**Hand-over: crop-survey drone, after the visit**

The customer is a light-engineering and moulding firm that sells crop-survey equipment to agronomists and trial stations through farm dealers. They want a folding octocopter for crop monitoring, 2,000 a year, so that one person can survey a field from the back of a car.

What it must do:

- Carry up to 3.9 kg of camera and gimbal. With the usual 2 kg it flies for 15 minutes on no more than 1,500 W.
- Use their pack: 22.2 V, 20 Ah, 90 x 200 x 60 mm, 2.4 kg, poles on one short end. It is changed in the field without tools.
- Weigh 8 kg at most, ready to fly but without camera.
- Span no more than 1.6 m over the turning propellers, to suit their launch mat.
- Stow, battery in and camera off, in a crate 600 x 600 x 550 mm inside. One person opens it by hand.
- Come down under control at full load if one motor stops.
- Stand unpowered, and take a 3 g landing at full load on rough headlands.
- Fly in dry, dusty weather only.

What it must fit:

- Their gimbals hang from four points, 155 mm apart across and 67 mm fore and aft. Each takes four M3 screws on a 14 x 12 mm pattern and reaches 240 mm below the lower screws.
- In the air, the landing gear stays out of the camera's view all round. The camera is kept from the rotors' vibration, and stays on if whatever isolates it fails.
- Their 56 mm positioning puck holds a compass, which must read true in hover.

Cost aim: £1,800 complete, of which £600 for what they make themselves.

Two limits: they cannot cut carbon fibre, having no extraction for its dust, and eight people assemble everything by hand at benches.

## Design

**What eight rotors have to lift**

I budget 7.1 kg ready to fly: 4.4 kg of airframe, the 2.4 kg pack and 0.3 kg of avionics. With 3.9 kg of camera it takes off at 11 kg, or 108 N, so each rotor hovers at 13.5 N. With the usual camera it weighs 9.1 kg. The pieces as drawn come out heavier, at about 8 kg with their leads; the check at the end reckons with that.

**Propellers between the mat and the power limit**

Eight 381 mm (15 in) discs have 0.91 m². At 9.1 kg the ideal power is 89.3^1.5 / √(2 x 1.225 x 0.91) = 564 W. At an assumed 40 % overall efficiency that is 1,411 W. Propellers of 14 in would need 1,512 W, over the limit. A ring of eight 18 in propellers would span at least 1.65 m, too wide for the mat.

Coaxial pairs on four arms would halve the hinges. With the same propeller they share half the disc area and need about 2,000 W. Propellers of 540 mm would restore the area, but the lower ones would sweep below the arms, in the camera's side view. So each rotor gets its own arm.

A bought 4114 motor, 400 rpm/V and 700 W, drives each propeller directly. It must be rated for 0.4 N m and weigh no more than 160 g: the front motors need 0.36 N m at full load, and the 500 W motor of this size is rated for only 0.3 N m. Full load takes 1,875 W, or 234 W a motor. At 500 W, where the speed controller holds it, a rotor gives about 13.5 x (500/234)^(2/3) = 22 N. With one motor stopped, lift, tilt and yaw balance with no remaining rotor above about 19 N.

Each motor leans 3° sideways along its own reaction torque. That adds 13.5 x sin 3° x 0.53 m = 0.37 N m of yaw at hover.

**Blades that fold**

With the arms folded the motors stand only about 185 mm apart, so rigid 381 mm propellers would get in each other's way. Each blade therefore turns on a 6 mm post. At 8,880 rpm unloaded, a 10 g blade with its centre of mass 90 mm out pulls 0.010 x 0.090 x 930² = 780 N. That is 33 MPa of bearing in its 4 mm thick eye and 780 / (7.8 x 4) = 25 MPa beside the hole. Whether PA6-GF30 stands this start after start, with the hole's notch, must be worked out and proved by spinning. The yoke is milled in 6061 with both posts cut in one set-up, for balance, and a cap ties the posts together.

**Arms that hang down**

Swung sideways in the plane of the hub, eight 366 mm arms would reach 405 mm from the centre, out of the crate, or lie across each other. Folded downward they use the height that the landing gear needs anyway. They turn 98° and hang plumb, with the pods 14 mm above the ground.

I design the arm for 25 N. About its hinge that makes 25 x 0.366 = 9.2 N m. A latch that carried this would wear and then rattle. Instead the hinge sits low, and thrust presses the root's back against the bracket, with about 295 N at its top edge. The hand lever only holds the arm's weight.

**Tubes without carbon**

Carbon fibre is out at this maker. Aluminium for the arm and leg tubes would add about 0.39 kg and, at the drawn weight, raise the draw from 1,625 W to about 1,720 W, still further over the limit. I take phenolic laminate tube, 25 x 1.2 mm. An arm sees 25 N x 326 mm / 510 mm³ = 16 MPa at the root's mouth. At an assumed 7 GPa it bends 25 x 326³ / (3 x 7,000 x 6,370) = 6.5 mm at full thrust, which is the price of this material.

**A hub of two thin plates**

At the bracket screws an arm brings 25 N x 380 mm = 9.5 N m. One 4 mm plate with 38 mm tongues would see 94 MPa. Two 2 mm plates, 39 mm apart between centres, take it as a 244 N pull and push, under 5 MPa. Their gap houses the boards and wiring. Eight die-cast brackets and twelve turned posts join them.

**Legs that stand without current**

Fixed legs would be in the picture, so they swing up to 9° above level. Standing at 11 kg, each leg carries 54 N at a skid 151 mm outboard of its pivot, or 8.2 N m. A standard servo stalls at 3.2 N m and could not hold that directly.

It turns a 25 mm crank instead, with a 40.5 mm link to the leg. With the leg down the crank has passed dead centre by 5° and rests on a stop in the rear cheek, so the aircraft stands unpowered. Lifting a leg with its aluminium skid takes about 0.55 N m. The link has at most 25 mm of lever on the servo and at least 21.2 mm on the leg, so the crank needs no more than 0.65 N m of the 1.1 N m rated. The rear cheek, which also carries the crank's bearing, is 7075; the front one is laminate.

**Camera and battery on one cradle**

Isolating only the camera would leave 3.9 kg on the dampers. With the pack on the same cradle it is 6.3 kg, which lowers the natural frequency by a fifth on the same rubber. Two 12 mm rails, 155 mm apart, carry the tray and four gimbal blocks, which slide a few millimetres to suit the gimbal. Twelve silicone balls carry the cradle, and a nylon pin through one ball at each corner keeps it if the rubber tears.

**The compass and 84 A**

The battery leads run up to 24 mm apart. Just above the hub, 45 mm away, they make 2 x 10⁻⁷ x 84 x 0.024 / 0.045² = 199 µT, four times the earth's field. At 240 mm it is 7 µT. So the puck stands on a mast, which folds aft once its sleeve nut is screwed up.

**How 2,000 a year decides the processes**

Arm pieces run at 16,000 a year. Milled pods and roots would not fit the £600, so they are moulded in PA6-GF30 and drafted for it. Brackets, heat sinks and hangers are die-cast. Plates are routed from laminate sheet. Clamps, blocks and the servo plates are laser-cut 6061, finished in jigs. Motors, servos, battery and avionics are bought.

**Leads through the hinges**

An AWG14 pair (10.5 A in full-load hover) and a signal pair run through each tube and bracket window, with slack for folding in both the tube and the hub. A silicone bung in the pod grips them, so that a pull doesn't reach the solder. The pack feeds a central power board through AWG6 leads. A star-shaped board takes the throttle signals to the arms.

**Building and mending it**

Arms, undercarriage and cradle are built aside, so several people work at once. The lower plate takes its brackets and boards, then the undercarriage, avionics and arms, and last the top plate, locks and mast. An arm comes off once its lock is open, its hinge screw is out and its leads are freed inside the hub. A servo comes off with its plate. The battery slides out aft from two straps.

**Check against the brief**

- Payload 3.9 kg: met on thrust. With the pieces as drawn it takes off at 11.9 kg, and thrust suffices, about 22 N against 14.6 N. Hover at 11 kg takes 12.6 A x 0.024 N m/A = 0.30 N m, and the front motors need about a tenth more with the camera hung forward: 0.30 x 1.1 x 11.9 / 11 = 0.36 N m of the 0.4 N m rated. That tenth in hand rests on the assumed efficiency, so the motors' current must be measured before release.
- 15 minutes on 1,500 W with 2 kg: missed on power. The budgeted 9.1 kg would draw 1,411 W, but the drawn 10 kg takes 1,411 x (10 / 9.1)^1.5 = 1,625 W. Fifteen minutes then use 92 % of the pack; to be tested. About 0.5 kg must come out of the pieces; larger propellers on longer arms would add weight, and the 8 kg are used up. Neither this nor what a stopped motor, the landing and the compass still need below is in the model that follows, and all four hold up its release. At full load expect about 10 minutes.
- Their pack, changed without tools: met, with hook-and-loop straps and plugs pulled by hand.
- 8 kg: in doubt. The drawn pieces come to about 7.7 kg and the leads to about 0.3 kg, so nothing is left over; to be weighed once the 0.5 kg above is out.
- 1.6 m span: met, 1.43 m.
- Crate: met, about 527 x 485 x 484 mm. Opening by hand needs no tools.
- One motor stopped: 19 N needed at 11 kg, or about 20.5 N with the camera hung forward. At the drawn weight that becomes 20.5 x 11.9 / 11 = 22.2 N, or 22.4 N with the rotors' lean of 8° and 3°, against 22.4 N. That leaves nothing to steer with: missed. The pieces must get lighter, or the motors and speed controllers stronger; then to be tested. Such thrust is above the motors' rated torque, so it can last only for the descent.
- Standing unpowered: met, as the weight presses the crank onto its stop.
- 3 g landing: missed on a tilted touchdown. Level, at the drawn weight, the leg tubes see 48 MPa and the skids 92 MPa, or 105 MPa with the camera hung forward, against roughly 100 MPa for the laminate. Landing on one end doubles the skid's stress. So the skids are 6061-T6 tubes, 70 g heavier than laminate ones: 2 x 92 = 184 MPa, wherever the camera hangs, against 240 MPa at yield. On one corner, a single skid could see twice that, past yield. The skids must get stronger, and the legs, their clamps and the cheeks that hold their pivots must still be worked out for such landings.
- Dry, dusty use: the motors are open and the heat sinks vented; dust life to be tested.
- Gimbal pattern: met, 155 x 67 mm with M3 holes at 14 x 12 mm. Room below the lower screws: met, about 281 mm for the 240 mm.
- View: met for the landing gear, which swings up above the gimbal blocks. The two aerials hang 47 and 30 mm below the gimbal blocks and may show when the camera looks aft; if so, they must hang higher.
- Vibration: to be tested, once the balls' stiffness is chosen to suit the 6.3 kg and the rotors' speed. Camera retained: met. If the rubber tears, the cradle settles on the hangers' foot plates, and the pins keep it there.
- Compass: missed. At the drawn weight full load takes 95 A, and the 8 µT of disturbance that this makes, a sixth of the earth's field, is too much. The battery leads must be tied side by side, and their path past the servo leads' grommet has to be worked out for that. The flight controller subtracts the rest in step with the current, which it reads; to be tested.
- Cost: not costed. Before release the £1,800 and the £600 must be checked, and whether eight people can assemble 2,000 a year. Moulded arm ends, laminate and standard servos serve it.

Two more trade-offs remain. The arms are flexible, so the flight controller must be tuned to them. Blade tips that touch would shatter, and on arms 10 mm shorter neighbouring tips would pass only about 8 mm apart. These arms leave 8 + 2 x 10 x sin 22.5° = 16 mm, and the legs are longer to match; the arms' sideways swing must be measured against that gap.

design.py (build123d, millimetres) builds the pieces and their assembly, and ends with product, the parts list, where each made piece names the folder of its shop programs. Its other words: bodies: what moves as one, the first standing still; joins: how the copies of a body hold; joints: a tree, each at 0 in the pose drawn; stops: copies that meet at the end of a range; loops: pins that close a linkage; springs: their two ends; order: each copy with the way it comes from, and how far; show: about six seconds of the product at work; carries: the load of its use; yearly: how many are made in a year; spec: the ratings, loads, sizes and flows of such a product; drives: what moves each axis; tools: tool points with their payload; balances: it walks, flies, swims or balances; harnesses: wires and cables with their ends, holds and runs, cut to length. Part 1 of 3:

FILE: design.py
"""Folding octocopter for crop monitoring, in hover with its legs raised."""

import math

from build123d import *


# ---------------------------------------------------------------- sizes
CARBON = "phenolic laminate"
NYLON = "PA6-GF30"
DRAFT, CORE_DRAFT, CAST_DRAFT = 1, 0.5, 3
PLATE_T = 2
CLEAR = {2.5: 2.9, 3: 3.4, 4: 4.5}  # clearance holes by thread
SLIT = 1.2  # of every clamp
SEAT_PLAY, MOULD_PLAY, LASER_PLAY = 0.1, 0.2, 0.25  # in a machined seat, a moulded one, a laser-cut one
RUBBER_GRIP = 0.4  # a rubber cap on its tube
LEAD_IN = 0.4  # chamfer of seats and tube ends

# Hub. Heights count from the underside of the lower plate.
HUB_Z = 172.3
ARMS, RED_ARMS = 8, 2
ARM_ANGLES = [-112.5 + 45 * k for k in range(ARMS)]
HUB_FLAT, TIP_R, TIP_W = 131, 168, 38
SIGNAL_T, SIGNAL_BORE = 1, 148
DECK = PLATE_T + SIGNAL_T
HUB_GAP = 36
ROOF = DECK + HUB_GAP
TOP = ROOF + PLATE_T
DISC_R = 89
WINDOW = [(82, -19), (98, -29), (98, 29), (82, 19)]
INNER_POST_R, OUTER_POST_R = 81, 113
SPARE_PAIR, SPARE_ANGLES, SPARE_R = [(117, -10), (125, 10)], (-90, 22.5, 157.5), 120  # accessory holes in the top plate
TONGUE_HOLE_R, TONGUE_HOLE_D = 142, 7
POST_D, POST_WAIST, POST_END, POST_THREAD = 7, 5, 5, 9
SERVO_WAY_Y, GIMBAL_WAY_Y = CABLE_WAYS = 50, -61  # through the lower plate
GROMMET_D, GROMMET_WALL, VENT_R = 22, 1.4, 57
POWER_R, POWER_T, POWER_SPACER, POWER_PILLAR, POWER_SCREW_R = 44, 2, 6, 20, 22
POWER_Z = PLATE_T + POWER_SPACER
COVER_Z = POWER_Z + POWER_T + POWER_PILLAR
COVER_R, COVER_T, COVER_SKIRT = 47, 1.5, 6
BELLY_R = 28
BELLY_BORE, BELLY_COLLAR_D, BELLY_COLLAR_H = 8.8, 11.8, 7  # one collar round each battery lead
TERMINAL_AT, SIGNAL_SOCKET_AT, HEADER_Y = (37, 5), (128, 13), -79  # along and beside an arm
BATTERY_PADS, BATTERY_PAD_HOLE = [(8, 10), (-8, 10)], 5.4
ARM_TIE, BATTERY_TIE = (67, 6.5), (12, 67)
HEADER_NETS = ["M6", "M7", "M8", "M1", "GND", "GND", "M2", "M3", "M4", "M5"]
VOLTS, ARM_AMPS, PHASE_AMPS = 22.2, 10.5, 12.6  # in hover at 11 kg

# Hinge and lock
BRACKET_L, BRACKET_W, BRACKET_FLANGE, BRACKET_POCKET = 21, 35, 5, 7.3
EAR_R, EAR_GAP = 4.5, 24
CABLE_WINDOW, BELL_MOUTH = (17, 27), (4, 25)  # the mouth's depth and angle
BRACKET_SCREW_Y, BRACKET_THREAD = 13.5, 9
DOWEL_R, DOWEL_D, DOWEL_L = 160, 3, 8  # two ISO 2338 pins aim each bracket
HINGE_R, HINGE_Z = 172.5, 8
PIVOT_D, PIVOT_BORE = 5, 5.03  # arms and legs turn on ground shoulders in reamed bores
HINGE_PIN_L, HINGE_SEAT = 30, 12.4  # the shoulder is tightened on the far ear, so the ears are not bent
LOCK_R, LOCK_TAIL, LOCK_NOSE, LOCK_W, LOCK_SKIRT_W = 154, 14, 22.5, 9.6, 17
LOCK_UNDER, LOCK_FLOOR, LOCK_H = 4.3, 7.1, 14
HOOK_R, PIPS, PIP_H, LOCK_LIFT, LOCK_TURN = 18.2, (-12.2, 10.5), 0.5, 0.55, 57
LOCK_PIN_D, LOCK_PIN_L, LOCK_SEAT, PIP_D = 4, 12, 5.5, 2.4
HOOK_NIP, LOCK_DRAW = 0.04, 0.08  # shut, the hook presses the lug and has drawn the lever against its pin
LOCK_SPRING_D, LOCK_SPRING_WIRE, LOCK_SPRING_COILS, LOCK_SPRING_FREE = 5.8, 0.6, 2.5, 7  # 8 N on the detent
LOCK_SPRING_L = LOCK_PIN_L - PLATE_T - LOCK_SEAT

# Arm: x runs along the tube from the bracket's face.
ARM_Z, DIHEDRAL, CANT = 24, 8, 3
FOLD = 90 + DIHEDRAL
TUBE_D, TUBE_WALL = 25, 1.2
SLEEVE_R = 15.1  # of root and pod
ROOT_L, ROOT_FLOOR, KEEL_W, KNUCKLE_R, HEEL = 42, 5, 23.6, 4.2, 10.5
LUG_W, LUG_H, LUG_LEAD = 12, 3.8, 1.5
ROOT_RIVET_X, POD_RIVET_X, RIVET_HOLE = 24, -54, 3.3
MOTOR_X = 368

# Pod: the origin is where the motor's axis meets the tube's.
POD_R, POD_H, POD_WALL, POD_NECK = 29.5, 10, 2.2, (-32, 13)
SLEEVE_MOUTH, SLEEVE_FLOOR, SLEEVE_END = -66, -40, -37
PILLARS = [(20.2, 20.2), (20.2, -20.2), POD_NECK, (POD_NECK[0], -POD_NECK[1])]
PILLAR_D = 8
INSERT_D, INSERT_L = 4, 6  # brass, M3, set hot into both ends of each pillar
NECK_BORE, BUNG_T, BUNG_GAP, BUNG_NOSE = 16, 2.5, 2, 3
BUNG_POWER, BUNG_SIGNAL = (0, 3, 7.4), (5.8, -0.6, 1.7)  # y, z and bore
TUBE_FROM = ROOT_FLOOR + 0.5  # the rivets place the tube, not the socket's floor
ARM_TUBE_L = MOTOR_X + SLEEVE_FLOOR - BUNG_GAP - TUBE_FROM
SINK_H, SINK_FLOOR, SINK_WALL, SINK_DRAFT = 11, 1.4, 1.3, 2
SINK_GAP = 0.2  # the sink seats on the pillars, its rim stays free
PILLAR_DROP = SINK_H - SINK_FLOOR
ESC_R, ESC_T, ESC_SCREWS = 26.5, 1.6, [(0, 23.3), (0, -23.3)]
ESC_RESTS = [(15.5, 15.5), (15.5, -15.5)]  # ribs that back the board beyond the pad
PAD_X, PAD_SIZE, PAD_T, PAD_SQUEEZE, FET_H = 6.5, (18, 22), 1.5, 0.4, 1
PAD_GAP = FET_H + PAD_T - PAD_SQUEEZE
LAMP_X, LAMP_D = -21, 7
DAMPER_H, DAMPER_D, DAMPER_NECK, DAMPER_SQUEEZE = 6, 8.5, 6, 0.3
MOTOR_PLATE_Z = POD_H + (DAMPER_H - PLATE_T) / 2
MOTOR_Z = MOTOR_PLATE_Z + PLATE_T
MOTOR_D, MOTOR_H, MOTOR_PCD, SHAFT_D = 46.2, 31, 32, 4
STATOR_D, STATOR_H, STATOR_Z, STATOR_BORE, SLOTS, MAGNETS = 41, 14, 8, 13, 24, 22
BEARING_Z = (2, 19)
MOTOR_LEAD_X, PHASE_X, PHASE_PITCH = -10, 21.5, 6  # the leads cross the pod in a slack S
PHASE_PADS = [(PHASE_X, k * PHASE_PITCH) for k in (-1, 0, 1)]
SUPPLY_PADS, SUPPLY_HOLE, LEAD_HOLE = [(-18, -4), (-18, 4)], 2.2, 1.8  # on the controller

# Propeller, 15 x 5.2 inch
BLADE_R, YOKE_SCREW_R = 22, 11.5
YOKE_W, YOKE_T, YOKE_LOBE, YOKE_BOSS, CAP_T = 12, 4.5, 20, 16, 2.5
BLADE_ROOT_W, BLADE_ROOT_T, BLADE_WASHER_T = 14, 4, 0.5
BLADE_POST_D, BLADE_WASHER, WAVE_ROOM = 6, (12, 6.4), 0.7  # the wave washer, 1.5 high when free, presses with 20 N
BLADE_STACK = BLADE_ROOT_T + 2 * BLADE_WASHER_T
BLADE_GAP = BLADE_STACK + WAVE_ROOM
BLADE_EDGE = 0.9  # land on both edges
# from the pivot: span, leading edge, trailing edge, pitch angle, thickness
BLADE_ROWS = [(4, 5, -5, 0, 3), (16, 8, -10.5, 9, 3.2), (36, 11.3, -17, 17, 3), (66, 11, -16.5, 14.5, 2.5),
              (104, 9, -12.5, 9.5, 2.1), (138, 7.2, -9.8, 7.7, 1.7), (158, 5.9, -8, 6.9, 1.5), (168.5, 5, -7, 6.5, 1.4)]
BLADE_FOLD = (-120.5, 126.5)  # the trailing edge meets the yoke, the leading edge a yoke screw

# Undercarriage: (x, z) seen from the front, on the right side.
ROD_D, ROD_WALL = 12, 1.5  # rails, carrier tubes and cross tube
CARRIER, CARRIER_L = (84, -8), 184
CROSS_Z, CROSS_DEPTH = -16, 14
BASE_W, BASE_IN = 30, 62
BASE_OUTLINE = [(BASE_IN, 0), (BASE_IN, -26), (88, -26), (106, -10), (106, 0)]
BASE_SCREW = (69, 10.5)  # x and y
CHEEK_SCREWS = [(101, -6.5), (84, -20.5)]
LEG_PIVOT, LEG_RISE, LEG_L = (100, -38), 9, 383
SOCKET_FROM, SOCKET_TO, SOCKET_R, SOCKET_W, SOCKET_LUG_H, SOCKET_TAPER = -7, 44, 14.3, 29.6, 24, (15, 15)
LEG_FROM, LEG_BOLT_L, LEG_WASHER_T = 4, 35, 1
LEG_PIN, SOCKET_SCREW = (32, -18), (22, -18)  # along and under the leg
SERVO_AXIS, CRANK_L, LINK_L = (142, -28), 25, 40.5
OVER_CENTRE = 5
CRANK_T, LINK_T, LINK_ROOM, CRANK_Y = 5.5, 3, 3.3, 21
PIN_D, PIN_THREAD, PIN_HEAD, LINK_PIN_L, CRANK_PIN_L = 6, 5, 10, 10, 4  # shoulder screws at both ends of the link
RUNNING_PLAY = 0.06
STUB_D, STUB_L, STUB_BUSH_D, STUB_FLANGE, HORN_PILOT = 8, 5.7, 10, (13, 0.6), (6, 2.5)
LINK_BUSH_D, LINK_BUSH_L = 9, CRANK_Y - LINK_ROOM - SOCKET_R
LINK_PIN_SEAT = CRANK_Y - LINK_PIN_L
SERVO_SPACER, SERVO_PLATE_T = 15, 6
SERVO_PLATE_Y = BASE_W / 2 + PLATE_T + SERVO_SPACER
SERVO_CASE, SERVO_BACK, SERVO_MID, SERVO_EAR_T, SERVO_HOLES = (40.4, 20), 26.7, -10.1, 2.5, (49.5, 10)  # standard-size servo
SERVO_Y = SERVO_PLATE_Y + SERVO_PLATE_T + SERVO_EAR_T
HORN_SCREW_R = 7
SPRING_PIN, COLLAR_X, COLLAR_W, COLLAR_EYE = (112, -17), 170, 8, (-1.5, 18)
ANCHOR_D, ANCHOR_NECK, ANCHOR_GROOVE = 5.5, 3, 2
RING_R, RING_SCREW_R, RING_LUG = 14.2, 17.5, (21, 10)  # tee and collar
TEE_BOTTOM, TEE_FLOOR, TEE_TOP, TEE_LUG_H, TEE_SCREW_Z, TEE_SEAT = -10.5, 14, 36, 8, 10.5, 12
TEE_SOLE, TEE_SAW_D, TEE_SAW_AT = 7, 40, (-27, 8)
TEE_LEG_PLAY, TEE_SKID_PLAY = 0.2, 0.02  # the tee's jaws close on the ground h9 skid before they meet the leg
LEG_TUBE_L, CROSS_L = LEG_L - TEE_FLOOR - LEG_FROM, 2 * (BASE_IN + CROSS_DEPTH)
SKID_D, SKID_WALL, SKID_L = 16, 1.2, 452
BUFFER_D, BUFFER_L, BUFFER_END = 24, 30, 4
END_CAP_D, END_CAP_L, END_CAP_END = 15, 11, 4

# Payload cradle
RAIL, RAIL_L = (77.5, -96), 292  # 12 mm gimbal rails at 155 mm centres
CLAMP_W, CLAMP_H, CLAMP_T, CLAMP_SCREW_X = 27, 16, 8, 9.5
CARRIER_CLAMP_Y, TRAY_CLAMP_Y, HANGER_Y = 55, 35, 74  # a servo with its plate backs 3 mm out of the cheek and leaves sideways
HANGER_T, HANGER_WEB, HANGER_SCREW_X, HANGER_LUG = 8, 3, -11, 5
SOLE_STOCK = 0.6  # cast under the hanger's foot and faced off, so that the foot plate seats flat
DAMPER_X, FOOT_SCREW_X, DAMPER_CLAMP_Y = 108, 8.5, 30
BALLS = [(-7, 24), (7, 24), (0, 44)]  # from the hanger's foot
BALL_D, BALL_H, BALL_NECK, BALL_PLATE_T, BALL_LIP, BALL_BORE = 13, 11, 7, 3, 1.5, 4
DROP_HEAD, DROP_GRIP = 11, BALL_H / 2 + BALL_PLATE_T + BALL_LIP
DROP_SLOT, DROP_PRONG_L, DROP_BARB_W = 1.4, 8, 2  # the pin's two prongs close to pass the washer
TRAY_Z = RAIL[1] + CLAMP_H / 2
FOOT_Z = TRAY_Z - BALL_H
BLOCK_Y, BLOCK_W, BLOCK_T, BLOCK_UP, BLOCK_DOWN, BLOCK_SCREW_Z = (-58, -125), 22, 8, 12, 29, 9
BLOCK_HOLE_X, BLOCK_PILOT = 7, 2
BLOCK_PLAY = 0.02  # the block's jaws are stiff: its seat is bored H7 for the ground h9 rail
BAR_Y, BAR_T, BAR_SCREW_X, BAR_LUG = 135, 6, 11, 5
BAR_EDGES, BAR_POCKETS, BAR_POCKET_W, BAR_POCKET_DEPTH = (-7.5, -1), [(-64, -14), (-8, 8), (14, 64)], 4, 2
BATTERY = (90, 200, 60)
POLE_X, POLE_Z, POLE_D, POLE_BOSS, BULLET_D, BULLET_L, PLUG_L = 10, 20, 14, 4, 7, 14, 32  # 7 mm bullet plugs
STRAP_Y, STRAP_W, STRAP_T = 76, 20, 1.2

# Mast
FOOT_T, FOOT_SCREW_R, FOOT_COLUMN, FOOT_H, MAST_PIVOT_Z = 3, 14, 12, 20, 12
TONGUE_T, KNUCKLE_D, KNUCKLE_SHOULDER, KNUCKLE_TOP = 5, 10, 10, 27
MAST_NUT_D, MAST_NUT_TIP, MAST_NUT_L, MAST_NUT_WAIST = 14.5, 10.5, 22, 9
MAST_THREAD, MAST_PITCH, MAST_RELIEF, MAST_TURNS, SPIGOT_H = 8, 1, (6.6, 2.5), 6, 3.5  # M8 x 1
MAST_D, MAST_FROM, MAST_L, MAST_BORE = 5, 13, 173, 3.15
SEAT_D, SEAT_T, SEAT_STEM, SEAT_H, SEAT_DEPTH = 28, 2, 9, 12, 8
PUCK_D, PUCK_H = 56, 11

# Avionics, each on foam tape
TAPE_T, TAPE_SIZE = 3, (24, 30)
CONTROLLER, REGULATOR, RETRACT_BOX = (54, 39, 14), (40, 28, 11), (40, 28, 11)
BAY_R = 108  # between the plates
RECEIVER, RECEIVER_AT = (38, 43, 12), (-98, -38)
TELEMETRY, TELEMETRY_AT = (52, 39, 11), (98, -36)
HANGER_TAPE_X = 104
AERIALS = [(-86, -47, 13), (-35, -47, -19)]  # x, y and lean
GIMBAL_SOCKET_AT, XT60, XT60_PITCH = (0, -108, -52), (15.5, 8.1, 16), 7.2
AERIAL_DROPS = (40, 24)


# ---------------------------------------------------------------- worked-out places
def polar(r, angle, about=(0, 0)):
    return (about[0] + r * math.cos(math.radians(angle)), about[1] + r * math.sin(math.radians(angle)))


def turned(point, angle, about=(0, 0)):
    return polar(point[1], angle + 90, polar(point[0], angle, about))


def bearing(a, b):
    return math.degrees(math.atan2(b[1] - a[1], b[0] - a[0]))


def corner(a, b, opposite):
    """The angle between sides a and b of a triangle."""
    return math.degrees(math.acos((a * a + b * b - opposite * opposite) / (2 * a * b)))


def on_arm(r, z):
    """A radius and height of the hub, along and above the arm's tube."""
    return turned((r - TIP_R, z - ARM_Z), -DIHEDRAL)


BOTH = (1, -1)
SPIN = [1, -1] * (ARMS // 2)  # 1: anticlockwise from above
BOW = [-spin for spin in SPIN]  # the side of an arm on which its cable's slack lies
INNER_POSTS = [polar(INNER_POST_R, a) for a in ARM_ANGLES]
OUTER_POSTS = [polar(OUTER_POST_R, 45 + 90 * k) for k in range(4)]
BRACKET_SCREWS = [turned((LOCK_R, s * BRACKET_SCREW_Y), a) for a in ARM_ANGLES for s in BOTH]
DOWELS = [turned((DOWEL_R, s * BRACKET_SCREW_Y), a) for a in ARM_ANGLES for s in BOTH]
TONGUE_HOLES = [polar(TONGUE_HOLE_R, a) for a in ARM_ANGLES]
SPARE_HOLES = [turned(p, a) for a in SPARE_ANGLES for p in SPARE_PAIR] + [polar(SPARE_R, 45 + 90 * k) for k in range(4)]
POWER_SCREWS = [polar(POWER_SCREW_R, 45 + 90 * k) for k in range(4)]
CARRIER_SCREWS = [(s * CARRIER[0] + u * CLAMP_SCREW_X, e * CARRIER_CLAMP_Y) for s in BOTH for e in BOTH for u in BOTH]
TRAY_SCREWS = [(s * RAIL[0] + u * CLAMP_SCREW_X, e * TRAY_CLAMP_Y) for s in BOTH for e in BOTH for u in BOTH]
BASE_SCREWS = [(s * BASE_SCREW[0], e * BASE_SCREW[1]) for s in BOTH for e in BOTH]
DECK_SCREWS = BRACKET_SCREWS + INNER_POSTS + OUTER_POSTS + CARRIER_SCREWS
TIE_HOLES = [turned((ARM_TIE[0], side * ARM_TIE[1] + u * 3.5), a) for a, side in zip(ARM_ANGLES, BOW) for u in BOTH] + [(s * BATTERY_TIE[0] + u * 5, BATTERY_TIE[1]) for s in BOTH for u in BOTH]
FOOT_SCREWS = [polar(FOOT_SCREW_R, 45 + 90 * k) for k in range(4)]
MOTOR_SCREWS = [polar(MOTOR_PCD / 2, 45 + 90 * k) for k in range(4)]
SERVO_SCREWS = [(SERVO_MID + u * SERVO_HOLES[0] / 2, v * SERVO_HOLES[1] / 2) for u in BOTH for v in BOTH]
DAMPER_SCREWS = [(RAIL[0] - DAMPER_X + u * CLAMP_SCREW_X, DAMPER_CLAMP_Y) for u in BOTH]
BLOCK_HOLES = [(u * BLOCK_HOLE_X, z) for u in BOTH for z in (-12, -24)]
KNUCKLE = on_arm(HINGE_R, HINGE_Z)

# The retract is a four-bar. With the leg down the crank has passed dead centre, and the aircraft's weight presses its pin's head into a seat in the rear cheek.
LINK_PIN = turned(LEG_PIN, LEG_RISE, LEG_PIVOT)
CRANK_ANGLE = bearing(SERVO_AXIS, LINK_PIN) + corner(CRANK_L, math.dist(SERVO_AXIS, LINK_PIN), LINK_L)
CRANK_PIN = polar(CRANK_L, CRANK_ANGLE, SERVO_AXIS)
DEAD_CENTRE = bearing(SERVO_AXIS, LEG_PIVOT) + corner(CRANK_L + LINK_L, math.dist(SERVO_AXIS, LEG_PIVOT), math.hypot(*LEG_PIN))
CRANK_DOWN = DEAD_CENTRE - OVER_CENTRE
CRANK_TRAVEL = CRANK_ANGLE - CRANK_DOWN
LEG_TRAVEL = bearing(LEG_PIVOT, LINK_PIN) - bearing(LEG_PIVOT, polar(CRANK_L + LINK_L, DEAD_CENTRE, SERVO_AXIS))
SPRING_EYE = turned((COLLAR_X + COLLAR_EYE[0], COLLAR_EYE[1]), LEG_RISE, LEG_PIVOT)
SPRING_L = math.dist(SPRING_PIN, SPRING_EYE)

# ---------------------------------------------------------------- features that many pieces share
ON_FACE = (Align.CENTER, Align.CENTER, Align.MIN)
FROM_CORNER = (Align.MIN, Align.MIN)


def rod(d, start, way, length):
    return Solid.make_cylinder(d / 2, length, Plane(start, z_dir=way))


def cone(d, start, way, length, draft):
    """A round core or boss, d across at its start, that narrows by its draft."""
    return Solid.make_cone(d / 2, d / 2 - length * math.tan(math.radians(draft)), length, Plane(start, z_dir=way))


def raised(sketch, z, height, draft=DRAFT):
    """The sketch at level z, narrowing upward."""
    prisms = [Solid.extrude(face, (0, 0, height)) for face in sketch.faces()]
    return [Pos(0, 0, z) * p.draft([f for f in p.faces() if abs(f.normal_at().Z) < 0.5], Plane.XY, draft) for p in prisms]


def sunk(sketch, z, depth, draft=DRAFT):
    """The sketch at level z, narrowing downward."""
    return [s.mirror(Plane.XY.offset(z)) for s in raised(sketch, z, depth, draft)]


def patch(x0, x1, y0, y1, r=0):
    with BuildSketch() as shape:
        with Locations((x0, y0)):
            Rectangle(x1 - x0, y1 - y0, align=FROM_CORNER)
        if r:
            fillet(shape.vertices(), r)
    return shape.sketch


def figure(points, r=0):
    anticlockwise = sum(a[0] * b[1] - a[1] * b[0] for a, b in zip(points, points[1:] + points[:1])) > 0
    with BuildSketch() as shape:
        Polygon(*(points if anticlockwise else points[::-1]), align=None)
        if r:
            fillet(shape.vertices(), r)
    return shape.sketch


def belt(*circles):
    """The outline of a belt round circles (x, y, r), which are given anticlockwise."""
    pairs = list(zip(circles, circles[1:] + circles[:1]))
    ways = [bearing(a, b) - math.degrees(math.acos((a[2] - b[2]) / math.dist(a[:2], b[:2]))) for a, b in pairs]
    with BuildSketch() as shape:
        with BuildLine():
            for (a, b), way, onward in zip(pairs, ways, ways[1:] + ways[:1]):
                Line(polar(a[2], way, a), polar(b[2], way, b))
                ThreePointArc(polar(b[2], way, b), polar(b[2], way + (onward - way) % 360 / 2, b), polar(b[2], onward, b))
        make_face()
    return shape.sketch


def make_round(profile):
    """A piece of revolution about z, from its (radius, height) corners."""
    with BuildPart() as piece:
        with BuildSketch(Plane.XZ):
            add(figure(profile))
        revolve(axis=Axis.Z)
    return piece.part


def make_tube(d, bore, length):
    with BuildPart() as tube:
        with BuildSketch():
            Circle(d / 2)
            if bore:
                Circle(bore / 2, mode=Mode.SUBTRACT)
        extrude(amount=length)
    return tube.part


def make_spar(d, wall, length):
    """A tube that is pushed through clamps, chamfered at both ends."""
    bore, r = d / 2 - wall, d / 2
    return make_round([(bore, 0), (r - LEAD_IN, 0), (r, LEAD_IN), (r, length - LEAD_IN), (r - LEAD_IN, length), (bore, length)])


def tube_seat(d, thickness, play=SEAT_PLAY):
    """The bored seat for a tube through a flat piece, with a lead-in at each mouth."""
    r, face = (d + play) / 2, thickness / 2
    half = [(0, face), (r + LEAD_IN, face), (r, face - LEAD_IN)]
    return make_round(half + [(x, -z) for x, z in half[::-1]])


def seat_mouth(d, z, play=SEAT_PLAY):
    """The lead-in of a seat for a tube that opens upward at z."""
    return cone(d + play + 2 * LEAD_IN, (0, 0, z), (0, 0, -1), LEAD_IN, 45)


# ---------------------------------------------------------------- hub
def star_outline(tip=TIP_R):
    with BuildSketch() as star:
        RegularPolygon(HUB_FLAT, ARMS, major_radius=False, rotation=ARM_ANGLES[0])
        with PolarLocations(tip / 2, ARMS, ARM_ANGLES[0]):
            Rectangle(tip, TIP_W)
        fillet([v for v in star.vertices() if math.hypot(v.X, v.Y) < tip], 12)
        fillet([v for v in star.vertices() if math.hypot(v.X, v.Y) > tip], 2)
    return star.sketch


def top_windows():
    with BuildSketch() as windows:
        with PolarLocations(0, ARMS):
            add(figure(WINDOW, 4))
    return windows.sketch


def make_lower_plate():
    with BuildPart() as plate:
        with BuildSketch():
            add(star_outline())
            with Locations(*DECK_SCREWS, *POWER_SCREWS, *BASE_SCREWS, *TIE_HOLES):
                Circle(CLEAR[3] / 2, mode=Mode.SUBTRACT)
            with Locations(*[(0, y) for y in CABLE_WAYS]):
                Circle(GROMMET_D / 2, mode=Mode.SUBTRACT)
            with Locations(*BATTERY_PADS):
                Circle((BELLY_COLLAR_D + MOULD_PLAY) / 2, mode=Mode.SUBTRACT)
            with Locations(*DOWELS):
                Circle((DOWEL_D + 0.05) / 2, mode=Mode.SUBTRACT)
            with Locations(*TONGUE_HOLES):
                Circle(TONGUE_HOLE_D / 2, mode=Mode.SUBTRACT)
            with PolarLocations(VENT_R, 4, 45):
                RectangleRounded(22, 22, 7, mode=Mode.SUBTRACT)
        extrude(amount=PLATE_T)
    return plate.part


def make_belly_cover():
    """Shuts the hub under the power board; its collars keep the battery's leads apart and off the plate."""
    with BuildPart() as cover:
        add(cone(2 * BELLY_R, (0, 0, 0), (0, 0, -1), COVER_T, 2))
        for x, y in BATTERY_PADS:
            add(cone(BELLY_COLLAR_D, (x, y, 0), (0, 0, 1), BELLY_COLLAR_H, DRAFT))
            add([cone(BELLY_BORE, (x, y, 0), (0, 0, s), BELLY_COLLAR_H, -DRAFT) for s in BOTH], mode=Mode.SUBTRACT)
        with Locations(*POWER_SCREWS):
            Hole(CLEAR[3] / 2)
    return cover.part


def make_grommet():
    neck, wall = GROMMET_D / 2, GROMMET_WALL
    half = [(neck - wall, PLATE_T / 2 + wall - 0.5), (neck - wall + 0.5, PLATE_T / 2 + wall), (neck + wall - 0.5, PLATE_T / 2 + wall), (neck + wall, PLATE_T / 2), (neck, PLATE_T / 2)]
    return make_round(half + [(r, -z) for r, z in half[::-1]])


def make_signal_board():
    with BuildPart() as board:
        with BuildSketch():
            add(star_outline(TIP_R - 0.5))
            Circle(SIGNAL_BORE / 2, mode=Mode.SUBTRACT)
            with Locations(*DECK_SCREWS):
                Circle(1.6, mode=Mode.SUBTRACT)
            with Locations(*DOWELS):
                Circle(CLEAR[DOWEL_D] / 2, mode=Mode.SUBTRACT)
            with Locations(*TONGUE_HOLES):
                Circle(TONGUE_HOLE_D / 2, mode=Mode.SUBTRACT)
        extrude(amount=SIGNAL_T)
    return board.part


def make_top_plate():
    with BuildPart() as plate:
        with BuildSketch():
            add(star_outline())
            Circle(DISC_R + 0.3, mode=Mode.SUBTRACT)
            add(top_windows(), mode=Mode.SUBTRACT)
            with Locations(*BRACKET_SCREWS, *OUTER_POSTS):
                Circle(CLEAR[3] / 2, mode=Mode.SUBTRACT)
            with PolarLocations(LOCK_R, ARMS, ARM_ANGLES[0]):
                Circle((LOCK_PIN_D + SEAT_PLAY) / 2, mode=Mode.SUBTRACT)
            with Locations(*SPARE_HOLES):
                Circle(CLEAR[2.5] / 2, mode=Mode.SUBTRACT)
            with Locations(*[polar(LOCK_R + x, a) for a in ARM_ANGLES for x in PIPS]):
                Circle((PIP_D + SEAT_PLAY) / 2, mode=Mode.SUBTRACT)  # the locks' detents
        extrude(amount=PLATE_T)
    return plate.part


def make_centre_disc():
    with BuildPart() as disc:
        with BuildSketch():
            Circle(DISC_R)
            add(top_windows(), mode=Mode.SUBTRACT)
            with Locations(*INNER_POSTS):
                Circle(CLEAR[3] / 2, mode=Mode.SUBTRACT)
            with Locations(*FOOT_SCREWS):
                Circle(CLEAR[2.5] / 2, mode=Mode.SUBTRACT)
        extrude(amount=PLATE_T)
    return disc.part


def make_post():
    end, waist = POST_D / 2, POST_WAIST / 2
    half = [(0, 0), (end - 0.3, 0), (end, 0.3), (end, POST_END), (waist, POST_END + 3)]
    with BuildPart() as post:
        add(make_round(half + [(r, HUB_GAP - z) for r, z in half[::-1]]))
        add([rod(3, (0, 0, 0), (0, 0, 1), POST_THREAD), rod(3, (0, 0, HUB_GAP), (0, 0, -1), POST_THREAD)], mode=Mode.SUBTRACT)
    return post.part


def make_power_board():
    with BuildPart() as board:
        with BuildSketch():
            Circle(POWER_R)
            with Locations(*POWER_SCREWS):
                Circle(1.6, mode=Mode.SUBTRACT)
            with Locations(*BATTERY_PADS):
                Circle(BATTERY_PAD_HOLE / 2, mode=Mode.SUBTRACT)
        extrude(amount=POWER_T)
    return board.part


def make_power_cover():
    with BuildPart() as cover:
        add(cone(2 * COVER_R, (0, 0, -COVER_SKIRT), (0, 0, 1), COVER_SKIRT + COVER_T, 2))
        fillet(cover.edges().sort_by(Axis.Z)[-1], 1 + COVER_T)
        add(cone(2 * (COVER_R - COVER_T), (0, 0, -COVER_SKIRT), (0, 0, 1), COVER_SKIRT, 2), mode=Mode.SUBTRACT)
        fillet(cover.edges().filter_by(GeomType.CIRCLE).filter_by_position(Axis.Z, -0.01, 0.01), 1)
        with Locations(*POWER_SCREWS):
            Hole(CLEAR[3] / 2)
    return cover.part


# ---------------------------------------------------------------- hinge and lock
BRACKET_EAR = (HINGE_R - TIP_R, HINGE_Z - DECK)


def bracket_cores():
    """What the die's slides form: the cable window, its bell mouth on which the leads slide, and the gap between the ears."""
    (wide, high), (flare, angle) = CABLE_WINDOW, BELL_MOUTH
    window = raised(patch(-wide / 2, wide / 2, HUB_GAP - BRACKET_FLANGE - high, HUB_GAP - BRACKET_FLANGE, 3), 0, BRACKET_L - flare, 2)[0]
    throat = Pos(0, 0, flare - BRACKET_L) * window.faces().sort_by(Axis.Z)[-1]
    mouth = raised(throat, BRACKET_L - flare, flare + 1, -angle)[0]
    gap = raised(patch(-EAR_GAP / 2 - 0.3, EAR_GAP / 2 + 0.3, -3, HUB_GAP + 3), -10, 10, 1.7)[0]
    return [Rot(0, -90, 0) * core for core in (window, mouth, gap)]


def bracket_casting(stock=0.6):
    """x outward from the stop face, y up from the deck, z along the hinge."""
    low, high, back, front = BRACKET_FLANGE, HUB_GAP - BRACKET_FLANGE, 2.2 - BRACKET_L, -2.4
    with BuildSketch() as side:
        add(patch(-BRACKET_L, 0.25, -stock, HUB_GAP + stock))
        add(belt((-4, BRACKET_EAR[1] + 2, EAR_R + 2), (*BRACKET_EAR, EAR_R)))
    with BuildPart() as casting:
        add(raised(side.sketch, 0, BRACKET_W / 2, 1.2))
        for pocket in ([(back, low), (front - 1.2, low), (back, high - 1.8)], [(front, low + 1.8), (front, high), (back + 1.2, high)]):
            add(sunk(figure(pocket, 1.5), BRACKET_W / 2, BRACKET_POCKET, CAST_DRAFT), mode=Mode.SUBTRACT)
        mirror(about=Plane.XY)
        add(bracket_cores(), mode=Mode.SUBTRACT)
    return casting.part


def make_hinge_bracket():
    x = LOCK_R - TIP_R
    with BuildPart() as bracket:
        add(bracket_casting())
        with Locations((0, HUB_GAP / 2)):
            Box(4 * BRACKET_L, HUB_GAP, 2 * BRACKET_W, mode=Mode.INTERSECT)
        for s in BOTH:
            add(rod(3, (x, 0, s * BRACKET_SCREW_Y), (0, 1, 0), BRACKET_THREAD), mode=Mode.SUBTRACT)
            add(rod(3, (x, HUB_GAP, s * BRACKET_SCREW_Y), (0, -1, 0), BRACKET_THREAD), mode=Mode.SUBTRACT)
            add(rod(DOWEL_D, (DOWEL_R - TIP_R, 0, s * BRACKET_SCREW_Y), (0, 1, 0), BRACKET_FLANGE + 1), mode=Mode.SUBTRACT)
        add(rod(3, (x, HUB_GAP, 0), (0, -1, 0), BRACKET_THREAD), mode=Mode.SUBTRACT)
        add(rod(PIVOT_BORE, (*BRACKET_EAR, 0), (0, 0, 1), BRACKET_W), mode=Mode.SUBTRACT)
        add(rod(PIVOT_D, (*BRACKET_EAR, 0), (0, 0, -1), HINGE_SEAT), mode=Mode.SUBTRACT)
        add(rod(4, (*BRACKET_EAR, 0), (0, 0, -1), BRACKET_W), mode=Mode.SUBTRACT)
    return bracket.part


def make_lock_spring():
    return make_tube(LOCK_SPRING_D, LOCK_SPRING_D - 2 * LOCK_SPRING_WIRE, LOCK_SPRING_L)


def make_lock_lever():
    """Turns about z on the top plate; the hook's straight face at +x ramps onto the root's round lug, and two pips click into the plate."""
    r = LOCK_W / 2
    flare = LOCK_SKIRT_W / 2 - 5
    skirt = belt((r - LOCK_TAIL, 0, r + 0.2), (LOCK_NOSE - 5, -flare, 5), (LOCK_NOSE - 5, flare, 5))
    with BuildPart() as hook:
        add(sunk(skirt, LOCK_UNDER, LOCK_UNDER - 0.4))
        add(sunk(patch(HOOK_R - HOOK_NIP, 2 * LOCK_NOSE, -7.8, 7.8, 1), LOCK_UNDER, LOCK_UNDER), mode=Mode.INTERSECT)
    with BuildSketch() as foot:
        add(skirt)
        add(patch(PIPS[0] + 1.7, LOCK_NOSE + 1, -LOCK_SKIRT_W, LOCK_SKIRT_W), mode=Mode.SUBTRACT)
    with BuildPart() as lever:
        add(raised(skirt, LOCK_UNDER, 4, 3))
        fillet(lever.edges().group_by(Axis.Z)[-1], 2)
        add(raised(belt((r - LOCK_TAIL + 0.3, 0, r - 0.1), (LOCK_NOSE - r - 0.8, 0, r - 0.1)), LOCK_UNDER, LOCK_H - LOCK_UNDER))
        add(hook.part)
        add(sunk(foot.sketch, LOCK_UNDER, LOCK_UNDER))
        add(cone(2 * LOCK_PIN_D, (0, 0, LOCK_UNDER), (0, 0, -1), LOCK_UNDER, DRAFT))
        add(sunk(patch(PIPS[1] - 1.5, PIPS[1] + 1.5, -2.5, 2.5, 1), LOCK_UNDER, LOCK_UNDER))
        add([cone(PIP_D, (x, 0, 0), (0, 0, -1), PIP_H, 45) for x in PIPS])
        for x0, x1 in ((-12, -4.5), (4.5, 11.5), (12.6, 19.8)):
            add(sunk(patch(x0, x1, -2.9, 2.9, 2.4), LOCK_H, LOCK_H - LOCK_FLOOR), mode=Mode.SUBTRACT)
        add(sunk(patch(-3.4, 3.4, -3.4, 3.4, 2.4), LOCK_H, LOCK_H - LOCK_SEAT), mode=Mode.SUBTRACT)
        with Locations((LOCK_DRAW, 0)):
            Hole((LOCK_PIN_D + MOULD_PLAY) / 2)
    return lever.part


# ---------------------------------------------------------------- arm
def tube_core(floor, mouth, cable_d, cable_l):
    """A drafted socket for the arm tube with its lead-in, and the cable way through its floor."""
    out = math.copysign(1, mouth - floor)
    socket = cone(TUBE_D + MOULD_PLAY, (floor, 0, 0), (out, 0, 0), abs(mouth - floor), -CORE_DRAFT)
    lead_in = cone(TUBE_D, (mouth - 1.7 * out, 0, 0), (out, 0, 0), 4, -25)
    return [socket + lead_in, cone(cable_d, (floor, 0, 0), (-out, 0, 0), cable_l, DRAFT)]


def root_bore():
    return tube_core(ROOT_FLOOR, ROOT_L, 22, 10)


def keel_pockets():
    """Four pockets that core the keel out from below, up to the sleeve."""
    sleeve = rod(2 * SLEEVE_R - 0.4, (0, 0, 0), (1, 0, 0), ROOT_L)
    return [Rot(-90, 0, 0) * raised(patch(x0, x1, s * 5.4 - 4.4, s * 5.4 + 4.4, 1.2), -30, 21)[0] - sleeve for x0, x1 in ((6.4, 10.2), (13.6, 38)) for s in BOTH]


def root_moulding(pivot_core=4.3):
    """x along the tube, y up, z along the hinge. Its back is the flight stop, its heel the stop when folded."""
    x, y = KNUCKLE
    heel = x + HINGE_Z
    with BuildSketch() as side:
        add(figure([on_arm(TIP_R, TOP + 2), on_arm(TIP_R, HINGE_Z + 5), on_arm(HINGE_R - KNUCKLE_R, HINGE_Z), (x, y - KNUCKLE_R), (heel, y - KNUCKLE_R),
                    (heel, y - HEEL), (heel + 3, y - HEEL), (ROOT_L, -16), (ROOT_L, 20)]))
        with Locations(KNUCKLE):
            Circle(KNUCKLE_R)
    with BuildPart() as lug:
        add(raised(figure([on_arm(TIP_R + 0.3, ROOF - 2), on_arm(TIP_R + 6, ROOF - 2), on_arm(TIP_R + 6, TOP + LUG_H), on_arm(TIP_R + 0.3, TOP + LUG_H)]), 0, LUG_W / 2))
        with BuildSketch(Plane((*on_arm(LOCK_R, ARM_Z), 0), (*polar(1, -DIHEDRAL), 0), (*polar(1, 90 - DIHEDRAL), 0))) as plan:
            Circle(HOOK_R)
            add(patch(0, 2 * HOOK_R, -LUG_W / 2 - 0.1, LUG_W / 2 + 0.1), mode=Mode.INTERSECT)
            fillet(plan.vertices().filter_by(lambda v: v.X > 1 and abs(v.Y) > 1), LUG_LEAD)
        extrude(amount=HUB_GAP, mode=Mode.INTERSECT)
        buttress = [(1, ROOF - 2), (11, ROOF - 1), (6, TOP - 0.2), (1, TOP - 0.2)]
        add(raised(figure([on_arm(TIP_R + r, z) for r, z in buttress]), 0, LUG_W / 2))
    with BuildPart() as root:
        add(raised(side.sketch, 0, SLEEVE_R + 1, 0.6))
        with BuildSketch(Plane.YZ):
            Circle(SLEEVE_R)
            add(figure([(0, 0), polar(SLEEVE_R, 104), (-16, KEEL_W / 2), (-30, KEEL_W / 2), (-30, 0)]))
        extrude(amount=2 * ROOT_L, both=True, mode=Mode.INTERSECT)
        add(lug.part)
        add(sunk(belt((x - 8, y + 3, EAR_R + 2.8), (x, y, EAR_R + 0.8)), KEEL_W / 2 + 5, 5), mode=Mode.SUBTRACT)  # room for the bracket's ear
        add(sunk(figure([(heel + 2, -17), (heel + 2, y - HEEL + 1.6), (ROOT_L - 7, -17)], 0.8), KEEL_W / 2, 0.8), mode=Mode.SUBTRACT)
        add(cone(3.6, (x, y + 5.9, SLEEVE_R), (0, 0, -1), 6.6, DRAFT), mode=Mode.SUBTRACT)  # cored out
        mirror(about=Plane.XY)
        add(root_bore() + keel_pockets(), mode=Mode.SUBTRACT)
        add([cone(pivot_core, (x, y, 0), (0, 0, s), KEEL_W / 2, -CORE_DRAFT) for s in BOTH], mode=Mode.SUBTRACT)
    return root.part


def make_arm_root():
    with BuildPart() as root:
        add(root_moulding())
        with Locations(KNUCKLE):
            Hole(PIVOT_BORE / 2)
        with Locations((ROOT_RIVET_X, 0)):
            Hole(RIVET_HOLE / 2)
    return root.part


def arm_tube_holes(spin):
    """Height and direction of the two rivet holes; the outer one cants the motor."""
    return [(ROOT_RIVET_X - TUBE_FROM, 0), (MOTOR_X + POD_RIVET_X - TUBE_FROM, spin * CANT)]


def make_arm_tube(spin):
    with BuildPart() as tube:
        add(make_tube(TUBE_D, TUBE_D - 2 * TUBE_WALL, ARM_TUBE_L))
        for z, angle in arm_tube_holes(spin):
            add(rod(RIVET_HOLE, (*polar(-TUBE_D, angle), z), (*polar(1, angle), 0), 2 * TUBE_D), mode=Mode.SUBTRACT)
    return tube.part


def pod_outline(inset=0):
    x, y = POD_NECK
    return belt((0, 0, POD_R - inset), (x + 2, y - 1.5, 4 - inset), (x + 2, 1.5 - y, 4 - inset))


def pod_bore():
    return tube_core(SLEEVE_FLOOR, SLEEVE_MOUTH, NECK_BORE, 11)


def pod_moulding(pillar_core=3.4):
    with BuildPart() as pod:
        add(raised(pod_outline(), 0, POD_H))
        add(raised(figure([(-48, -9), (-33, -14.5), (-33, 14.5), (-48, 9)], 1), 0, POD_H))
        add(sunk(pod_outline(POD_WALL), POD_H, POD_H), mode=Mode.SUBTRACT)
        with BuildSketch():
            add(figure([(SLEEVE_MOUTH, 0), (SLEEVE_END, 0), (SLEEVE_END - 0.5, SLEEVE_R), (SLEEVE_MOUTH + 0.5, SLEEVE_R)]))
        revolve(axis=Axis.X)
        for x, y in PILLARS:
            add([cone(PILLAR_D, (x, y, 0), (0, 0, 1), POD_H, DRAFT), cone(PILLAR_D, (x, y, 0), (0, 0, -1), PILLAR_DROP + SINK_GAP, DRAFT)])
            add([cone(pillar_core, (x, y, 0), (0, 0, s), POD_H, -CORE_DRAFT) for s in BOTH], mode=Mode.SUBTRACT)
            add([cone(INSERT_D + 0.02, (x, y, z), (0, 0, -z), INSERT_L + 1, CORE_DRAFT) for z in (POD_H, -PILLAR_DROP - SINK_GAP)], mode=Mode.SUBTRACT)
        for rest in ESC_RESTS:
            add(raised(belt((*rest, 1.1), (*polar(3.2, bearing((0, 0), rest), rest), 1.1)), 0, 7))
        for x, y in ESC_SCREWS:
            add(raised(belt((x, y, 2.4), (x, math.copysign(POD_R - 2.6, y), 1.6)), 0, 7))
            add(cone(1.7, (x, y, 0), (0, 0, 1), 7, -CORE_DRAFT), mode=Mode.SUBTRACT)
        add([cone(2.8, (SLEEVE_END + 0.7, s * 10.6, SLEEVE_R), (0, 0, -1), SLEEVE_R - 2, DRAFT) for s in BOTH], mode=Mode.SUBTRACT)  # the neck is cored out
        add(pod_bore(), mode=Mode.SUBTRACT)
    return pod.part


def make_motor_pod():
    with BuildPart() as pod:
        add(pod_moulding())
        add(rod(RIVET_HOLE, (POD_RIVET_X, -TUBE_D, 0), (0, 1, 0), 2 * TUBE_D), mode=Mode.SUBTRACT)
    return pod.part


def make_cable_bung():
    """Takes both leads before the tube is bonded; squeezed by the tube's end, it grips them and keeps their pull off the solder."""
    with BuildPart() as bung:
        add([cone(TUBE_D, (0, 0, 0), (0, 0, -1), BUNG_T, DRAFT), cone(NECK_BORE + RUBBER_GRIP, (0, 0, 0), (0, 0, 1), BUNG_NOSE, DRAFT)])
        for x, y, bore in (BUNG_POWER, BUNG_SIGNAL):
            with Locations((x, y)):
                Hole(bore / 2)
            add(cone(bore + 1.4, (x, y, -BUNG_T), (0, 0, 1), 1.5, 30), mode=Mode.SUBTRACT)
    return bung.part


def make_motor_plate():
    with BuildPart() as plate:
        with BuildSketch() as outline:
            add(pod_outline(0.8))
            with Locations(*PILLARS):
                Circle(5)
            fillet([v for v in outline.vertices() if any(abs(math.dist((v.X, v.Y), p) - 5) < 0.01 and abs(v.Y - p[1]) > 0.01 for p in PILLARS)], 2)
            Circle(5, mode=Mode.SUBTRACT)
            with Locations(*PILLARS):
                Circle(DAMPER_NECK / 2, mode=Mode.SUBTRACT)
            with Locations(*MOTOR_SCREWS):
                Circle(CLEAR[3] / 2, mode=Mode.SUBTRACT)
            with Locations((MOTOR_LEAD_X, 0)):
                SlotCenterToCenter(2 * PHASE_PITCH, 4.5, rotation=90, mode=Mode.SUBTRACT)
        extrude(amount=PLATE_T)
    return plate.part


def make_motor_damper():
    r, neck, low, high = DAMPER_D / 2, DAMPER_NECK / 2, (DAMPER_H - PLATE_T) / 2, (DAMPER_H + PLATE_T) / 2
    foot, top = -DAMPER_SQUEEZE, DAMPER_H + DAMPER_SQUEEZE
    return make_round([(2, foot), (r - 0.8, foot), (r, 1), (r, low), (neck, low), (neck, high), (r, high), (r, DAMPER_H - 1), (r - 0.8, top), (2, top)])


def make_speed_controller():
    with BuildPart() as board:
        with BuildSketch():
            Circle(ESC_R)
            with Locations(*PILLARS[:2]):
                Circle(PILLAR_D / 2 + 0.7, mode=Mode.SUBTRACT)
            with Locations(*ESC_SCREWS):
                Circle(1.35, mode=Mode.SUBTRACT)
            with Locations(*SUPPLY_PADS):
                Circle(SUPPLY_HOLE / 2, mode=Mode.SUBTRACT)
            with Locations(*PHASE_PADS):
                Circle(LEAD_HOLE / 2, mode=Mode.SUBTRACT)
        extrude(amount=ESC_T)
    return board.part


def make_heat_sink():
    """The pod's lower cover: a vented cup whose finned plateau presses the pad onto the MOSFETs under the board."""
    plateau = SINK_H + SINK_GAP - ESC_T - PAD_GAP
    long, wide = PAD_SIZE[0] / 2 + 1, PAD_SIZE[1] / 2 + 1.5
    with BuildSketch() as vents:
        for middle in (0, 90, -90):
            with PolarLocations(POD_R - 1, 9, middle - 28, 63):
                Rectangle(6, 2)
    with BuildSketch() as grooves:
        with Locations((PAD_X, 0)):
            with GridLocations(0, 4.5, 1, 5):
                RectangleRounded(2 * long - 3, 3.2, 1.2)
    with BuildPart() as sink:
        add(sunk(pod_outline(), 0, SINK_H, SINK_DRAFT))
        add(sunk(patch(POD_NECK[0] - PILLAR_D / 2, POD_NECK[0], -7, 7, 0.5), 0, SINK_FLOOR, SINK_DRAFT))  # lip toward the sleeve
        add(sunk(pod_outline(SINK_WALL), 0, PILLAR_DROP, CAST_DRAFT), mode=Mode.SUBTRACT)
        for x, y in PILLARS:
            add(cone(PILLAR_D + 0.2, (x, y, -PILLAR_DROP), (0, 0, 1), SINK_H, -CAST_DRAFT), mode=Mode.SUBTRACT)
            add(cone(PILLAR_D, (x, y, -PILLAR_DROP), (0, 0, -1), SINK_FLOOR, CAST_DRAFT))
        add(sunk(vents.sketch, 0, 4.5, CAST_DRAFT), mode=Mode.SUBTRACT)
        add(raised(patch(PAD_X - long, PAD_X + long, -wide, wide, 2.5), -SINK_H, plateau, CAST_DRAFT))
        add(raised(grooves.sketch, -SINK_H, plateau - SINK_FLOOR, CAST_DRAFT), mode=Mode.SUBTRACT)
        with Locations(*PILLARS):
            Hole(CLEAR[3] / 2)
        with Locations((LAMP_X, 0)):
            Hole((LAMP_D + MOULD_PLAY + SEAT_PLAY) / 2)
    return sink.part


def make_lamp_lens():
    r = LAMP_D / 2
    return make_round([(0, -2.6), (r - 1, -2.6), (r - 0.05, -1.6), (r, 0), (r + 1.5, 0), (r + 1.45, 1), (r - 1.2, 1), (r - 1.6, -1.3), (0, -1.3)])


def make_pad(size, thickness):
    with BuildPart() as pad:
        with BuildSketch():
            RectangleRounded(*size, 2)
        extrude(amount=thickness)
    return pad.part


# ---------------------------------------------------------------- 4114 outrunner, bought
def make_motor_base():
    with BuildPart() as base:
        add(make_round([(4.5, 0), (20, 0), (21, 1), (21, 5), (STATOR_BORE / 2, 5), (STATOR_BORE / 2, 23), (4.5, 23),
                        (4.5, BEARING_Z[1]), (3.8, BEARING_Z[1]), (3.8, BEARING_Z[0] + 4), (4.5, BEARING_Z[0] + 4)]))
        with Locations(*MOTOR_SCREWS):
            Hole(1.5)
    return base.part


def make_motor_stator():
    with BuildPart() as stator:
        with BuildSketch(Plane.XY.offset(STATOR_Z)):
            Circle(STATOR_D / 2)
            Circle(STATOR_BORE / 2, mode=Mode.SUBTRACT)
            with PolarLocations(STATOR_D / 2, SLOTS, 180 / SLOTS):
                Rectangle(14, 1.2, mode=Mode.SUBTRACT)
        extrude(amount=STATOR_H)
    return stator.part


def make_motor_winding():
    """The coils' heads on one side of the stack."""
    with BuildPart() as winding:
        with BuildSketch():
            Circle(STATOR_D / 2 - 1.2)
            Circle(12, mode=Mode.SUBTRACT)
            with PolarLocations(STATOR_D / 2, SLOTS, 180 / SLOTS):
                Rectangle(14, 0.6, mode=Mode.SUBTRACT)
        extrude(amount=2)
    return winding.part

def make_motor_bell():
    r, shaft, groove = MOTOR_D / 2, SHAFT_D / 2 - 0.02, BEARING_Z[0] - 0.05
    with BuildPart() as bell:
        add(make_round([(r - 0.9, 5.5), (r, 5.5), (r, 24.5), (r - 1, 25.5), (19, 25.5), (19, 24.5), (r - 0.9, 24.2)]))
        with BuildSketch(Plane.XY.offset(STATOR_Z)):
            with PolarLocations(STATOR_D / 2 + 1.15, MAGNETS):
                Rectangle(1.6, 4.6)
        extrude(amount=STATOR_H)
        with BuildSketch(Plane.XY.offset(25)):
            with PolarLocations(17, 12):
                Rectangle(9, 1.4)  # fan vanes
        extrude(amount=4.8)
        add(make_round([(0, 0.4), (shaft, 0.4), (shaft, groove - 0.65), (1.6, groove - 0.65), (1.6, groove), (shaft, groove), (shaft, 23.05), (2.8, 23.05), (2.8, 24),
                        (11, 24), (11, 25), (14, 25), (14, 29.5), (20.3, 29.5), (20.3, MOTOR_H - 0.5), (19.8, MOTOR_H), (shaft, MOTOR_H), (shaft, MOTOR_H + 3), (0, MOTOR_H + 3)]))
        add([rod(3, (s * YOKE_SCREW_R, 0, MOTOR_H), (0, 0, -1), 5) for s in BOTH], mode=Mode.SUBTRACT)
    return bell.part


# ---------------------------------------------------------------- propeller
def yoke_outline():
    with BuildSketch() as outline:
        SlotCenterToCenter(2 * BLADE_R, YOKE_W)
        Circle(YOKE_LOBE / 2)
        fillet([v for v in outline.vertices() if abs(v.X) < YOKE_LOBE / 2], 3.5)
    return outline.sketch


def make_blade_yoke():
    """The blades turn on its two posts; the cap is screwed down solid on them and ties one to the other."""
    with BuildPart() as yoke:
        extrude(yoke_outline(), YOKE_T)
        Cylinder(YOKE_BOSS / 2, YOKE_T + BLADE_GAP, align=ON_FACE)
        Hole(SHAFT_D / 2)  # pilot on the motor's shaft
        with GridLocations(2 * YOKE_SCREW_R, 0, 2, 1):
            Hole(CLEAR[3] / 2)
        with GridLocations(2 * BLADE_R, 0, 2, 1):
            Cylinder(BLADE_POST_D / 2, YOKE_T + BLADE_GAP, align=ON_FACE)
            Hole(1.5)
    return yoke.part


def make_blade_cap():
    with BuildPart() as cap:
        with BuildSketch():
            add(yoke_outline())
            with GridLocations(2 * YOKE_SCREW_R, 0, 2, 1):
                SlotOverall(11, 6, mode=Mode.SUBTRACT)
            with GridLocations(2 * BLADE_R, 0, 2, 1):
                Circle(1.6, mode=Mode.SUBTRACT)
        extrude(amount=CAP_T)
    return cap.part


def blade_line(row, side):
    """Points from leading to trailing edge on a section's back (1), face (-1) or camber line (0)."""
    x, lead, trail, pitch, thick = row
    points = []
    for u, fullness in ((0, 0), (0.1, 0.65), (0.3, 1), (0.55, 0.85), (0.8, 0.43), (1, 0)):
        y = lead + (trail - lead) * u
        camber = 0.14 * (lead - trail) * u * (1 - u) * min(1, x / 40)
        points.append((x, y, y * math.tan(math.radians(pitch)) + camber + side * (BLADE_EDGE + (thick - BLADE_EDGE) * fullness) / 2))
    return points


def blade_section(row):
    back, face = blade_line(row, 1), blade_line(row, -1)
    return Face(Wire([Edge.make_spline(back), Edge.make_line(back[-1], face[-1]), Edge.make_spline(face[::-1]), Edge.make_line(face[0], back[0])]))


def make_blade(spin):
    with BuildPart() as blade:
        loft([blade_section(row) for row in BLADE_ROWS])
        extrude(belt((0, 0, BLADE_ROOT_W / 2), (9, 0, BLADE_ROOT_W / 2 - 2.5)), BLADE_ROOT_T / 2, both=True)
        Hole((BLADE_POST_D + MOULD_PLAY) / 2)
        if spin < 0:
            mirror(about=Plane.XZ, mode=Mode.REPLACE)
    return blade.part


# ---------------------------------------------------------------- retracting legs; flat pieces lie as seen from the front
def make_leg_base():
    with BuildPart() as base:
        with BuildSketch():
            add(figure(BASE_OUTLINE, 1.5))
            with Locations(CARRIER):
                Circle((ROD_D + SEAT_PLAY) / 2, mode=Mode.SUBTRACT)
            with Locations(*CHEEK_SCREWS):
                Circle(1.5, mode=Mode.SUBTRACT)
        extrude(amount=BASE_W / 2, both=True)
        add(rod(ROD_D + SEAT_PLAY, (BASE_IN, CROSS_Z, 0), (1, 0, 0), CROSS_DEPTH), mode=Mode.SUBTRACT)
        add([rod(3, (BASE_SCREW[0], 0, s * BASE_SCREW[1]), (0, -1, 0), 9) for s in BOTH], mode=Mode.SUBTRACT)
    return base.part


def make_cheek(rear):
    """The rear cheek reaches out to the crank's bearing, and has the seat that stops the crank past centre."""
    with BuildPart() as cheek:
        with BuildSketch():
            add(belt((77, -3.3, 3), (77, -23, 3), (*LEG_PIVOT, 9), (*SERVO_AXIS, 8.5) if rear else (*SPRING_PIN, 6), (110, -3.3, 3)))
            if rear:
                with Locations(SERVO_AXIS):
                    Circle(STUB_BUSH_D / 2, mode=Mode.SUBTRACT)
                with Locations(turned((CRANK_L, 0.5), CRANK_DOWN, SERVO_AXIS)):
                    Circle(PIN_HEAD / 2 + 0.5, mode=Mode.SUBTRACT)
            with Locations((CARRIER[0], 0)):
                SlotCenterToCenter(-2 * CARRIER[1], ROD_D + 0.4, rotation=90, mode=Mode.SUBTRACT)
            with Locations(*CHEEK_SCREWS, SPRING_PIN):
                Circle(CLEAR[3] / 2, mode=Mode.SUBTRACT)
            with Locations(LEG_PIVOT):
                Circle(PIVOT_BORE / 2, mode=Mode.SUBTRACT)
        extrude(amount=PLATE_T / 2, both=True)
    return cheek.part


def make_servo_plate():
    with BuildPart() as plate:
        with BuildSketch():
            add(figure([(78, -16), (78, -26), (102, -42), (161, -42), (161, -14), (146, -14), (142, -2), (92, -2), (92, -16)], 3))
            add(patch(108, 138, -13, -6, 3), mode=Mode.SUBTRACT)
            with Locations(*CHEEK_SCREWS):
                Circle(CLEAR[3] / 2, mode=Mode.SUBTRACT)
            with Locations(SERVO_AXIS):
                with Locations((SERVO_MID, 0)):
                    RectangleRounded(SERVO_CASE[0] + 0.6, SERVO_CASE[1] + 0.6, 1, mode=Mode.SUBTRACT)
                with Locations(*SERVO_SCREWS):
                    Circle(1.5, mode=Mode.SUBTRACT)
        extrude(amount=SERVO_PLATE_T / 2, both=True)
    return plate.part


def case_screws(long, wide):
    """What shows of the four sunk cross-head screws in the corners of a bought case."""
    with BuildPart() as marks:
        with BuildSketch():
            with GridLocations(long - 6, wide - 6, 2, 2):
                Circle(1.9)
                Circle(1.5, mode=Mode.SUBTRACT)
                Rectangle(1.8, 0.5)
                Rectangle(0.5, 1.8)
        extrude(amount=-0.8)
    return marks.part


def make_servo_case():
    with BuildPart() as case:
        with BuildSketch(Plane.XY.offset(-SERVO_BACK)):
            with Locations((SERVO_MID, 0)):
                RectangleRounded(*SERVO_CASE, 1.5)
        extrude(amount=SERVO_BACK + 10)
        with BuildSketch():
            with Locations((SERVO_MID, 0)):
                RectangleRounded(54.5, SERVO_CASE[1] - 1, 1.6)
            with Locations(*SERVO_SCREWS):
                Circle(CLEAR[3] / 2, mode=Mode.SUBTRACT)
        extrude(amount=SERVO_EAR_T)
        with BuildSketch(Plane.XY.offset(-22), Plane.XY.offset(-3)):  # seams of the three-part case
            with Locations((SERVO_MID, 0)):
                Rectangle(SERVO_CASE[0] + 1, SERVO_CASE[1] + 1)
                RectangleRounded(SERVO_CASE[0] - 0.6, SERVO_CASE[1] - 0.6, 1.2, mode=Mode.SUBTRACT)
        extrude(amount=0.4, mode=Mode.SUBTRACT)
        add(Location((SERVO_MID, 0, -SERVO_BACK), (180, 0, 0)) * case_screws(*SERVO_CASE), mode=Mode.SUBTRACT)
        add(rod(13, (0, 0, 10), (0, 0, 1), 1))
        add(rod(6, (0, 0, 4), (0, 0, 1), 8), mode=Mode.SUBTRACT)
    return case.part


HORN_TOP = SERVO_Y - CRANK_Y - CRANK_T
